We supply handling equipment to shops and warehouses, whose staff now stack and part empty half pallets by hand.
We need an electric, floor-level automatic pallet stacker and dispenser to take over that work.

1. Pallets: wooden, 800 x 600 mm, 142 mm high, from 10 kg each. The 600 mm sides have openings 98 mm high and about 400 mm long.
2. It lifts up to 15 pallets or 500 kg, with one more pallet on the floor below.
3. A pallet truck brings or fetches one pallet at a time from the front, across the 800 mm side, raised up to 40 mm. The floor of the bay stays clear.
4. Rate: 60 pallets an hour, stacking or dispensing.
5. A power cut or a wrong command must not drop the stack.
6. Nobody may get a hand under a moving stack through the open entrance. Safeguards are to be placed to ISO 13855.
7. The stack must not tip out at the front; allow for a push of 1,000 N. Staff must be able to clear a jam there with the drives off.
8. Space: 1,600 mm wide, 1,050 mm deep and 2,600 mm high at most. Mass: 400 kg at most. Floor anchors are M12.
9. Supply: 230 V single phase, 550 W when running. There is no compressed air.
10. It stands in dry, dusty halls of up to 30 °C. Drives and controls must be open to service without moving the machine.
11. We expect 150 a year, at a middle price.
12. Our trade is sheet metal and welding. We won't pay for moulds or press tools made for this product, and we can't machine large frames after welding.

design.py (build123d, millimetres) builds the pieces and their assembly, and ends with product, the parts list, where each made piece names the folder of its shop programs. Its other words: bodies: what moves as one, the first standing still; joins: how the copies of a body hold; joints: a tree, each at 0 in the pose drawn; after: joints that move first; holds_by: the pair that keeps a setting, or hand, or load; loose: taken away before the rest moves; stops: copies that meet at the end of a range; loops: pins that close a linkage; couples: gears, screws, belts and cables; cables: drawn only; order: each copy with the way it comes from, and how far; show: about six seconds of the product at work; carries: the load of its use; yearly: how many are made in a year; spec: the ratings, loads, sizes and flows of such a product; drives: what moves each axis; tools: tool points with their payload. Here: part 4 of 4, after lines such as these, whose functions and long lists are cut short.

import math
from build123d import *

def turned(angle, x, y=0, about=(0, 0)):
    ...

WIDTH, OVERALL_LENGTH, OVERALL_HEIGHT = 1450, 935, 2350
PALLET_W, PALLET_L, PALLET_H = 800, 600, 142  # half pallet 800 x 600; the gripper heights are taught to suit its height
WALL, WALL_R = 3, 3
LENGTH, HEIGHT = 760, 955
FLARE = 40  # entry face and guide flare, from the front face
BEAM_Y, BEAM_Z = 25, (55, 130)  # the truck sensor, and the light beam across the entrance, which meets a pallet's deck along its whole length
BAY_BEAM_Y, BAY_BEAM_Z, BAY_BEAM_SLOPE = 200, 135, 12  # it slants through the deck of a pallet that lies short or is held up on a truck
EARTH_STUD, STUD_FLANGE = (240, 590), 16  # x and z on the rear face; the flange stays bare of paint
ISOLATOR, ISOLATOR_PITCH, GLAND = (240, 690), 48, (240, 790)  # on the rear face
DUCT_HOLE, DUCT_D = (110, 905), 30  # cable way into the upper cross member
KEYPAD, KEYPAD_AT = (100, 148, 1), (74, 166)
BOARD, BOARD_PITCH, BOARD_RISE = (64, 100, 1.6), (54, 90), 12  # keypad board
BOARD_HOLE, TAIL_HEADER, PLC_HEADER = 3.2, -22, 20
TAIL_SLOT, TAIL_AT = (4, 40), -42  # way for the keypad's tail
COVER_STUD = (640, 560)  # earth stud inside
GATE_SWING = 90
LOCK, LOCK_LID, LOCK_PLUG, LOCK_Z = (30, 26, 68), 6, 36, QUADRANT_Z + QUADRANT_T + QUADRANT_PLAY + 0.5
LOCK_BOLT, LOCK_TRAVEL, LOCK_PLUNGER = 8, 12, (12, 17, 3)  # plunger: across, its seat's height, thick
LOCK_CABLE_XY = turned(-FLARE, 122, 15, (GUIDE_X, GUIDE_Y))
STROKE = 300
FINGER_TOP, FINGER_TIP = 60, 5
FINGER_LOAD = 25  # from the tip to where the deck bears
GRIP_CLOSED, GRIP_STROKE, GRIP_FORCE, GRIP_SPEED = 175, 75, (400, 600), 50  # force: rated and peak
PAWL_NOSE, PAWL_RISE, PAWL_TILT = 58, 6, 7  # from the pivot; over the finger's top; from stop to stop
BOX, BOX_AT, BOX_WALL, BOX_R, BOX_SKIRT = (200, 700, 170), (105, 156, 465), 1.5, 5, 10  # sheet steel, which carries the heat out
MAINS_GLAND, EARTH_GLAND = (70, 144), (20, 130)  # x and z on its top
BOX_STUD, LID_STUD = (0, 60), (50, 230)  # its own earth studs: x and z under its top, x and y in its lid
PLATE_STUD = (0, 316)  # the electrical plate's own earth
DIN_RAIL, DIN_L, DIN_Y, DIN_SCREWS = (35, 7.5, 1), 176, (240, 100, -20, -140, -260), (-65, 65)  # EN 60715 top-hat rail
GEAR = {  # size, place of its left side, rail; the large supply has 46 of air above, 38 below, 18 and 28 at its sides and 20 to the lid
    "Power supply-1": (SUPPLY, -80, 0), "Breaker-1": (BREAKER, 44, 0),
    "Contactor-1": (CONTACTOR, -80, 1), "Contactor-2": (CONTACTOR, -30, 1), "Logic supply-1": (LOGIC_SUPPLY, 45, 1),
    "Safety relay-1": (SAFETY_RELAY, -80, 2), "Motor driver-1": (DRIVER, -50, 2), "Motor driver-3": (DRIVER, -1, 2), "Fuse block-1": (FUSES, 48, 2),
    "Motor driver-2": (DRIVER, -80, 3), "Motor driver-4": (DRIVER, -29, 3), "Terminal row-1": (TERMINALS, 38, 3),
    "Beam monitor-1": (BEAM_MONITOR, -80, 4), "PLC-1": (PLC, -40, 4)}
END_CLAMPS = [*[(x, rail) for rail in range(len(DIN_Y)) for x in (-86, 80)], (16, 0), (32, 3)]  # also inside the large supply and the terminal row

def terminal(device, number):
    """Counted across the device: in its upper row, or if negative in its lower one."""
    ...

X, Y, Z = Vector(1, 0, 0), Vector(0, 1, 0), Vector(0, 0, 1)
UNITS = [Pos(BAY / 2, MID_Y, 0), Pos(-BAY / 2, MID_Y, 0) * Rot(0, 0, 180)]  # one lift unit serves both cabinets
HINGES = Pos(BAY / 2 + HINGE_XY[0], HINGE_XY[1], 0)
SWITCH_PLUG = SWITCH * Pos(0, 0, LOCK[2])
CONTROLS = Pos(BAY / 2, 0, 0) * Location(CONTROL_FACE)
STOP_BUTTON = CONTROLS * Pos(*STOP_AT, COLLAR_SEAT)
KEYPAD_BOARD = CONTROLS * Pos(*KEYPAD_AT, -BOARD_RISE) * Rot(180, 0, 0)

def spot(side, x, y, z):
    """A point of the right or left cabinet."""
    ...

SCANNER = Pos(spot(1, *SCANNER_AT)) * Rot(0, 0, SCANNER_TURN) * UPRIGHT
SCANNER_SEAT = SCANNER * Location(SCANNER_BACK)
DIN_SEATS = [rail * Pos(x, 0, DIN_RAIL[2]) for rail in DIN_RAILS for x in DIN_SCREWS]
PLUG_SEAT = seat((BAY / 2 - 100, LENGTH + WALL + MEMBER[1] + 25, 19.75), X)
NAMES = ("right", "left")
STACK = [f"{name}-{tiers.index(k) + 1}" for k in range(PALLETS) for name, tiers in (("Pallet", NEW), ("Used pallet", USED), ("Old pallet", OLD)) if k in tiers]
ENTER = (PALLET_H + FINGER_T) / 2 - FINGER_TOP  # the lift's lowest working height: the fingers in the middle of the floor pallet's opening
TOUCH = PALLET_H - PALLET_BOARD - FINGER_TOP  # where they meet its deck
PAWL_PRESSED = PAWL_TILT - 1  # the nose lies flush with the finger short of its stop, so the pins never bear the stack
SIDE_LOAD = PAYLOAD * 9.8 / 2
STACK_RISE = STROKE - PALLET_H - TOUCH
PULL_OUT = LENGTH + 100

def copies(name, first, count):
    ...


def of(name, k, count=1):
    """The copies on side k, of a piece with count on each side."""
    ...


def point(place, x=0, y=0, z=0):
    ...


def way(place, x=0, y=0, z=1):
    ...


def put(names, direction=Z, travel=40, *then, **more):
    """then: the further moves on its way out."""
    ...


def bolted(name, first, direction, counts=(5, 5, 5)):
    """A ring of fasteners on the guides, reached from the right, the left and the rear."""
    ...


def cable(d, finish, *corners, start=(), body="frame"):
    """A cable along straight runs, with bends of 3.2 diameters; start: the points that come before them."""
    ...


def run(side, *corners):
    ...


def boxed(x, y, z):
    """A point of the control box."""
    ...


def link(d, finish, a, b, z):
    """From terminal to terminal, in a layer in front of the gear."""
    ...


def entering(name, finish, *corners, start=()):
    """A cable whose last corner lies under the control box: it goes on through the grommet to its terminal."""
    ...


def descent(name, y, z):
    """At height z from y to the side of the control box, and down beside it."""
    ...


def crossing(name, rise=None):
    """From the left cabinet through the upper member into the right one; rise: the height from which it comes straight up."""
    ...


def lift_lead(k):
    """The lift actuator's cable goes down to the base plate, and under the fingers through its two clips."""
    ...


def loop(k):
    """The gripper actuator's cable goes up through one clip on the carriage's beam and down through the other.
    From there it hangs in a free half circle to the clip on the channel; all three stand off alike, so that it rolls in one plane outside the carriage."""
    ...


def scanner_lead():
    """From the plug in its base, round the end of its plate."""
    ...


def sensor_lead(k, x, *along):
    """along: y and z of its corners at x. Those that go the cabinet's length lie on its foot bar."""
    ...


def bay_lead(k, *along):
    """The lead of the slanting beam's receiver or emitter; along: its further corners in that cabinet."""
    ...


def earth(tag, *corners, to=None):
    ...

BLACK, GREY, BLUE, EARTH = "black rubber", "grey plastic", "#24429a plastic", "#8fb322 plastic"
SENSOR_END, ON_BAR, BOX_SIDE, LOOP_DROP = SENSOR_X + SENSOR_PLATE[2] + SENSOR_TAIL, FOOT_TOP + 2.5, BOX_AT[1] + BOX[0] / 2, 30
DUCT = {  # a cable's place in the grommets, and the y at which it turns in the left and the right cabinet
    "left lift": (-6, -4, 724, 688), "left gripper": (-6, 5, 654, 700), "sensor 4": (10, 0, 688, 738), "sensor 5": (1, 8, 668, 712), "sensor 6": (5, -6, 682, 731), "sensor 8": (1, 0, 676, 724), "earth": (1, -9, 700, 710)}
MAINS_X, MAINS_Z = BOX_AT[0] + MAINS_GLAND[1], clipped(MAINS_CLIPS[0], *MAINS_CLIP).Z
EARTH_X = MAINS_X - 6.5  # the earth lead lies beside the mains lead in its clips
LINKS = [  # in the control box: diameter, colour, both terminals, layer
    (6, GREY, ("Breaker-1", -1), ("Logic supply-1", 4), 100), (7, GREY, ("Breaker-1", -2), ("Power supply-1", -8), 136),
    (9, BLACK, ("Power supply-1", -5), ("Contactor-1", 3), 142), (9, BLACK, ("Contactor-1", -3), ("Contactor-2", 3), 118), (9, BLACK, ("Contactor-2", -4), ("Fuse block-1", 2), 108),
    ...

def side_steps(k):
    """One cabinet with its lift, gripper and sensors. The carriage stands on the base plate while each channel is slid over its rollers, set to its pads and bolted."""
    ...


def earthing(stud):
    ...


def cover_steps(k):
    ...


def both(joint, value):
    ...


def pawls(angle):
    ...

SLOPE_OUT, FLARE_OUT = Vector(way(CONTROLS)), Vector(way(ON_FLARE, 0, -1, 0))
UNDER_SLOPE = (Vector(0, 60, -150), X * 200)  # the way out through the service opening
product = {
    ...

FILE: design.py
    # Supply rails
    # 230 V AC, 2.6 A, 4.5 A at the start of a lift: plug, gland, isolator, 10 A breaker, both supplies; 1.5 mm2. Earth goes to a stud on each cabinet, each cover, the control box, its lid and the electrical plate, and to the 960 W supply.
    # 24 V power, 40 A, from the 960 W supply: two contactors in series, electronic fuses, four drivers; 6 mm2 to the fuses. All four motors at their peak take 36 A.
    # 24 V logic, 2.5 A, from the 60 W supply: terminal row, PLC, safety relay, beam monitor, keypad board, scanner, sensors, gate lock, contactor coils.
    # Right and left lift motor, 10 A, 15 A peak: drivers 1 and 3, 16 A fuses, 2 x 2.5 mm2; in the same cable the end switches, which stop the driver, and the Hall encoder, on to the PLC. The load brake is mechanical.
    # Right and left gripper motor, 2 A, 3 A peak: drivers 2 and 4, 4 A fuses, hanging loops of 2 x 0.75 mm2 with both end switches.
    # Stop button and gate switch: two channels each into the safety relay, which drops both contactors and reads the first mirror contact of each through the coils' cables.
    # Safety scanner and entrance beam: the scanner's two outputs, emitter and receiver to the beam monitor, whose two contacts lie in series with the safety relay's; a hand in the fan, a broken beam or a fault of either drops both contactors.
    # The scanner's field covers the entrance from the floor, which is its reference contour, to 1100 high, and ends 100 past the left cabinet's corner. It is never muted.
    # The contactors' second mirror contacts lie in series in the beam monitor's feedback loop: it closes again only after both have opened, so a welded contactor is found at the next truck.
    # The PLC stays alive; its cables to the safety relay and the beam monitor carry their states, the reset key and the feed of the gate's lock.
    # Home beam and slanting bay beam: emitters and receivers to the PLC. Both free: the bay is empty. Both cut: a pallet is home. One cut: a pallet lies short, or is still on the truck, and nothing moves.
    # Truck sensor: to the PLC, which starts the next cycle when forks and pallet have left the entrance.
    # Keypad: tail, keypad board, PLC inputs.
    # Single wires of one run are drawn as one cable, without their ties, and the mains cord without its spare length
    "cables": [
        cable(9, BLACK, point(PLUG_SEAT, z=66), spot(1, 205, PLUG_SEAT.position.Y, PLUG_SEAT.position.Z), *run(1, (205, PLUG_SEAT.position.Y, 130), (GLAND[0], LENGTH + 58, 260), (GLAND[0], LENGTH + 58, GLAND[1]), (GLAND[0], LENGTH - 42, GLAND[1]), (GLAND[0], LENGTH - 42, ISOLATOR[1] + 29))),
        cable(9, BLACK, *run(1, (226, LENGTH - 35, ISOLATOR[1] - 29), (226, LENGTH - 35, 625), (MAINS_X, 665, 625), (MAINS_X, 665, MAINS_Z)),
              boxed(MAINS_GLAND[0], MAINS_Z - BOX_AT[2], MAINS_GLAND[1]), boxed(MAINS_GLAND[0], terminal("Breaker-1", 2)[1], MAINS_GLAND[1]), boxed(*terminal("Breaker-1", 2))),
        earth(0, *run(1, (284, LENGTH - 6.4, EARTH_STUD[1] + 36), (284, LENGTH - 6.4, 745), (284, 690, 745), (GLAND[0], 690, 745), (GLAND[0], 690, ISOLATOR[1] + 10), (GLAND[0], LENGTH - WALL - 48, ISOLATOR[1] + 10))),
        earth(1, *run(1, (EARTH_STUD[0], 700, EARTH_STUD[1] - 36), (204, 675, EARTH_STUD[1] - 36), (204, 675, 850), (EARTH_X, 630, MAINS_Z), (EARTH_X, 300, MAINS_Z), (BOX_AT[0] + EARTH_GLAND[1], 240, 850)),
              boxed(EARTH_GLAND[0], 850 - BOX_AT[2], EARTH_GLAND[1]), boxed(EARTH_GLAND[0], 322, EARTH_GLAND[1]), boxed(BOX_STUD[0] + 36, 322, BOX_STUD[1]), to=10),
        earth(12, to=9), earth(11, boxed(BOX_STUD[0], 344, 160), boxed(LID_STUD[0] - 24, LID_STUD[1] - 60, 160), to=13),
        earth(8, boxed(PLATE_STUD[0] + 36, PLATE_STUD[1] - 4, 130), boxed(*terminal("Power supply-1", 8)[:2], 130), boxed(*terminal("Power supply-1", 8))),
        earth(2, *run(1, (EARTH_STUD[0] + 36, 715, EARTH_STUD[1]), (EARTH_STUD[0] + 36, 715, 420), (280, COVER_STUD[0] + 36, 420)), to=6),
        earth(4, *run(-1, (EARTH_STUD[0] + 36, 715, EARTH_STUD[1]), (EARTH_STUD[0] + 36, 715, 420), (280, COVER_STUD[0] + 36, 420)), to=7),
        earth(5, *run(-1, (EARTH_STUD[0] - 36, DUCT["earth"][2], EARTH_STUD[1])), *crossing("earth", 640), *run(1, (196, DUCT["earth"][3], DUCT_HOLE[1] + DUCT["earth"][1]), (196, DUCT["earth"][3], 640), (EARTH_STUD[0] - 36, DUCT["earth"][3], EARTH_STUD[1])), to=3),
        *[link(*wire) for wire in LINKS],
        *[lift_lead(k) for k in range(2)], *[loop(k) for k in range(2)],
        scanner_lead(), sensor_lead(1, 284, (70, 85)), sensor_lead(2, 280, (665, BEAM_Z[0]), (625, ON_BAR), (280, ON_BAR), (230, 40)),
        sensor_lead(3, 280, (70, BEAM_Z[0]), (110, ON_BAR), (630, ON_BAR), (670, 30)), sensor_lead(4, 273, (70, BEAM_Z[1]), (170, ON_BAR), (620, ON_BAR), (660, 36)), sensor_lead(5, 280, (670, BEAM_Z[0])),
        bay_lead(0, (150, BAY_BEAM_Y, 48)), bay_lead(1, (266, BAY_BEAM_Y, 70), (266, 260, ON_BAR), (266, 610, ON_BAR), (266, 650, 42)),
        entering("stop button", GREY, point(STOP_BUTTON, 5, 0, -47), point(STOP_BUTTON, 5, 0, -70), *descent("stop button", 120, 830)),
        entering("gate switch", BLACK, point(SWITCH_PLUG, z=LOCK_PLUG), point(SWITCH_PLUG, z=LOCK_PLUG + 16), *run(1, (*LOCK_CABLE_XY, LOCK_Z + LOCK[2] + LOCK_PLUG + 16), (*LOCK_CABLE_XY, 830)), *descent("gate switch", 110, 830)),
        cable(0.3, GREY, *[point(CONTROLS * Pos(*KEYPAD_AT, 0), u, 0, -depth) for u, depth in ((TAIL_AT, 0), (TAIL_AT, 30), (TAIL_HEADER, 30), (TAIL_HEADER, BOARD_RISE + BOARD[2]))]),
        entering("keypad", GREY, point(KEYPAD_BOARD, PLC_HEADER, 0, BOARD[2]), point(KEYPAD_BOARD, PLC_HEADER, 0, 45), *descent("keypad", 220, 862)),
    ],
    "order": [
        *side_steps(0), put("Safety scanner-1", -Vector(way(SCANNER)), 100, X * 200), put(copies("Scanner screw", 1, 4), Vector(way(SCANNER_SEAT)), 20),
        put("Keypad-1", SLOPE_OUT, 20), put("Keypad board-1", -SLOPE_OUT, 30, *UNDER_SLOPE), put(copies("Board screw", 1, 4), -SLOPE_OUT, 15, *UNDER_SLOPE),
        put("Stop collar-1", SLOPE_OUT, 20), put(["Stop button body-1", "Stop button head-1"], SLOPE_OUT, 30),
        put("Stop button nut-1", -SLOPE_OUT, 15, *UNDER_SLOPE), put("Stop button contacts-1", -SLOPE_OUT, 15, *UNDER_SLOPE),
        put("Switch gland-1", Z, 15), put("Switch gland nut-1", -Z, 15, *UNDER_SLOPE),
        {"group": "electrics", "steps": [
            {"put": ["Electrical plate-1"]}, put([*copies("Rail nut", 1, len(DIN_SEATS)), "Plate stud-1"], -X, 15), put(copies("DIN rail", 1, len(DIN_Y)), X, 20), put(copies("Rail screw", 1, len(DIN_SEATS)), X, 20),
            put(list(GEAR), X, 20), put(copies("End clamp", 1, len(END_CLAMPS)), X, 20), *earthing(4)]},
        {"group": "control box", "steps": [
            {"put": ["Control box-1", "Box stud-1"]}, *earthing(5), put("@electrics", X, 170), put(copies("Panel screw", 1, 4), X, 20), put("Entry grommet-1", -Z, 15)]},
        put("@control box", X, 200), put(copies("Plate screw", 1, 4), X, 200),
        *[put(name, Z, 12, Y * 120, -Z * 60, X * 100) for name in ("Switch gland-2", "Cable gland-2")], put(["Gland nut-2", "Switch gland nut-2"], -Z, 12, X * 100),
        {"group": "box lid", "steps": [{"put": ["Control box lid-1", "Box stud-2"]}, *earthing(6)]}, put("@box lid", X, 40), put(copies("Box screw", 1, 6), X, 20),
        put("Isolator body-1", -Y, 45, X * 200), put("Isolator plate-1", Y, 20), put(copies("Isolator screw", 1, 4), Y, 25), put("Isolator legend-1", Y, 10), put("Isolator knob-1", Y, 25),
        put("Cable gland-1", Y, 20), put("Gland nut-1", -Y, 55, X * 200), *earthing(0),
        {"group": "rear wall", "steps": [{"put": ["Upper member-1"]}, put(copies("Weld nut M8", 11, 5), -Z, 20), put("Rear wall-1", -Y), put("Lower member-1", Y)]},
        put("@rear wall", Y, 60), put(of("Rear bolt", 0, 6), Y, 30),
        {"group": "left side", "steps": side_steps(1)}, put("@left side", -Y, 100), put(of("Rear bolt", 1, 6), Y, 30),
        *earthing(1), *[put(copies(name, 1, 2), -SLOPE_OUT, 20, *UNDER_SLOPE) for name in ("Bundle clip", "Mains clip", "Clip nut")], put("Mains plug-1", Y, 50),
        put(["Lock guide-1", "Side guide-2"]), put("Rear guide-1", Y), *bolted("Flange bolt", 1, Z), *bolted("Corner bolt", 1, -Y, (2, 2)), put(copies("Corner nut", 1, 4), Y, 20),
        put(["Side guide-1", "Side guide-3"]), put("Rear guide-2", Y), *bolted("Flange bolt", 16, Z), *bolted("Flange nut", 1, -Z),
        put(copies("Flange bolt", 31, 10), Z, 25), *bolted("Flange nut", 16, -Z, (5, 5)), *bolted("Corner bolt", 5, -Y, (2, 2)), put(copies("Corner nut", 5, 4), Y, 20),
        *[put([f"Hinge fixed leaf-{k}", f"Hinge moving leaf-{k}"], -Y, 30) for k in (1, 2, 3)], put(copies("Hinge screw", 1, 6), FLARE_OUT, 25), put(copies("Hinge nut", 1, 4), -FLARE_OUT, 15, X * 300),
        {"group": "quadrant", "steps": [{"put": ["Gate quadrant-1"]}, put("Locking ring-1", Z, 10)]}, put("@quadrant", Vector(*turned(-FLARE, 0.2, -1)).normalized(), 80, turn={"at": point(HINGES), "axis": list(Z), "angle": -13}),
        {"group": "leaf", "steps": [{"put": ["Gate leaf-1"]}, put(copies("Quadrant nut", 1, 2), Y, 10), put("Gate skid-1", Y, 20)]}, put("@leaf", -X, 160),
        put(copies("Hinge screw", 7, 6) + copies("Quadrant screw", 1, 2), -Y, 25), put(copies("Gate nut", 1, 6), Y, 8, -X * 7, Y * 8, -X * 200),
        put("Gate stop washer-1", -FLARE_OUT, 30, X * 300), put("Gate stop screw-1", -Z, 15, X * 300),
        {"group": "switch", "steps": [
            {"put": ["Gate switch-1", "Gate switch bolt-1"]}, put("Gate switch lid-1", -FLARE_OUT, 10), put(copies("Lid screw", 1, 2), -FLARE_OUT, 15), put("Gate switch plug-1", Z, 10)]},
        put("@switch", Z, 30, X * 300), put(copies("Switch screw", 1, 2), FLARE_OUT, 15),
        *cover_steps(0), *cover_steps(1),
        put(STACK[0], -Y, PULL_OUT), *[put(name, Z, OVERALL_HEIGHT) for name in STACK[1:]],  # in use a truck brings them all from the front
    ],
    "show": [
        {"move": both("lift", PALLET_H + ENTER), "seconds": 0.7},
        {"move": both("gripper", GRIP_STROKE), "seconds": 0.5},
        {"move": both("lift", PALLET_H + TOUCH - PAWL_RISE), "seconds": 0.3},
        {"move": {**both("lift", PALLET_H + TOUCH), **pawls(PAWL_PRESSED)}, "seconds": 0.15},
        {"move": {**both("lift", STROKE), "stack": STACK_RISE}, "seconds": 0.8},
        {"move": {"pallet out": PULL_OUT}, "seconds": 1.1},
        {"move": {**both("lift", TOUCH), "stack": -PALLET_H}, "seconds": 1.3},
        {"move": {**both("lift", TOUCH - PAWL_RISE), **pawls(0)}, "seconds": 0.15},
        {"move": both("lift", ENTER), "seconds": 0.3},
        {"move": both("gripper", 0), "seconds": 0.5},
        {"move": {"gate lock": LOCK_TRAVEL}, "seconds": 0.2},
        {"move": {"gate": GATE_SWING}, "seconds": 0.8},
    ],
    "spec": {
        "size": [WIDTH, OVERALL_LENGTH, OVERALL_HEIGHT],
        "grams": 340000,
        "volts": 230, "watts": 550,
        "loads": [
            *[{"joint": f"{name} lift", "newtons": SIDE_LOAD} for name in NAMES],
            *[{"on": f"Finger-{k + 1}", "newtons": SIDE_LOAD, "way": list(-Z), "at": point(unit, FINGER_TIP + FINGER_LOAD, 0, FINGER_TOP)} for k, unit in enumerate(UNITS)]],
    },
}
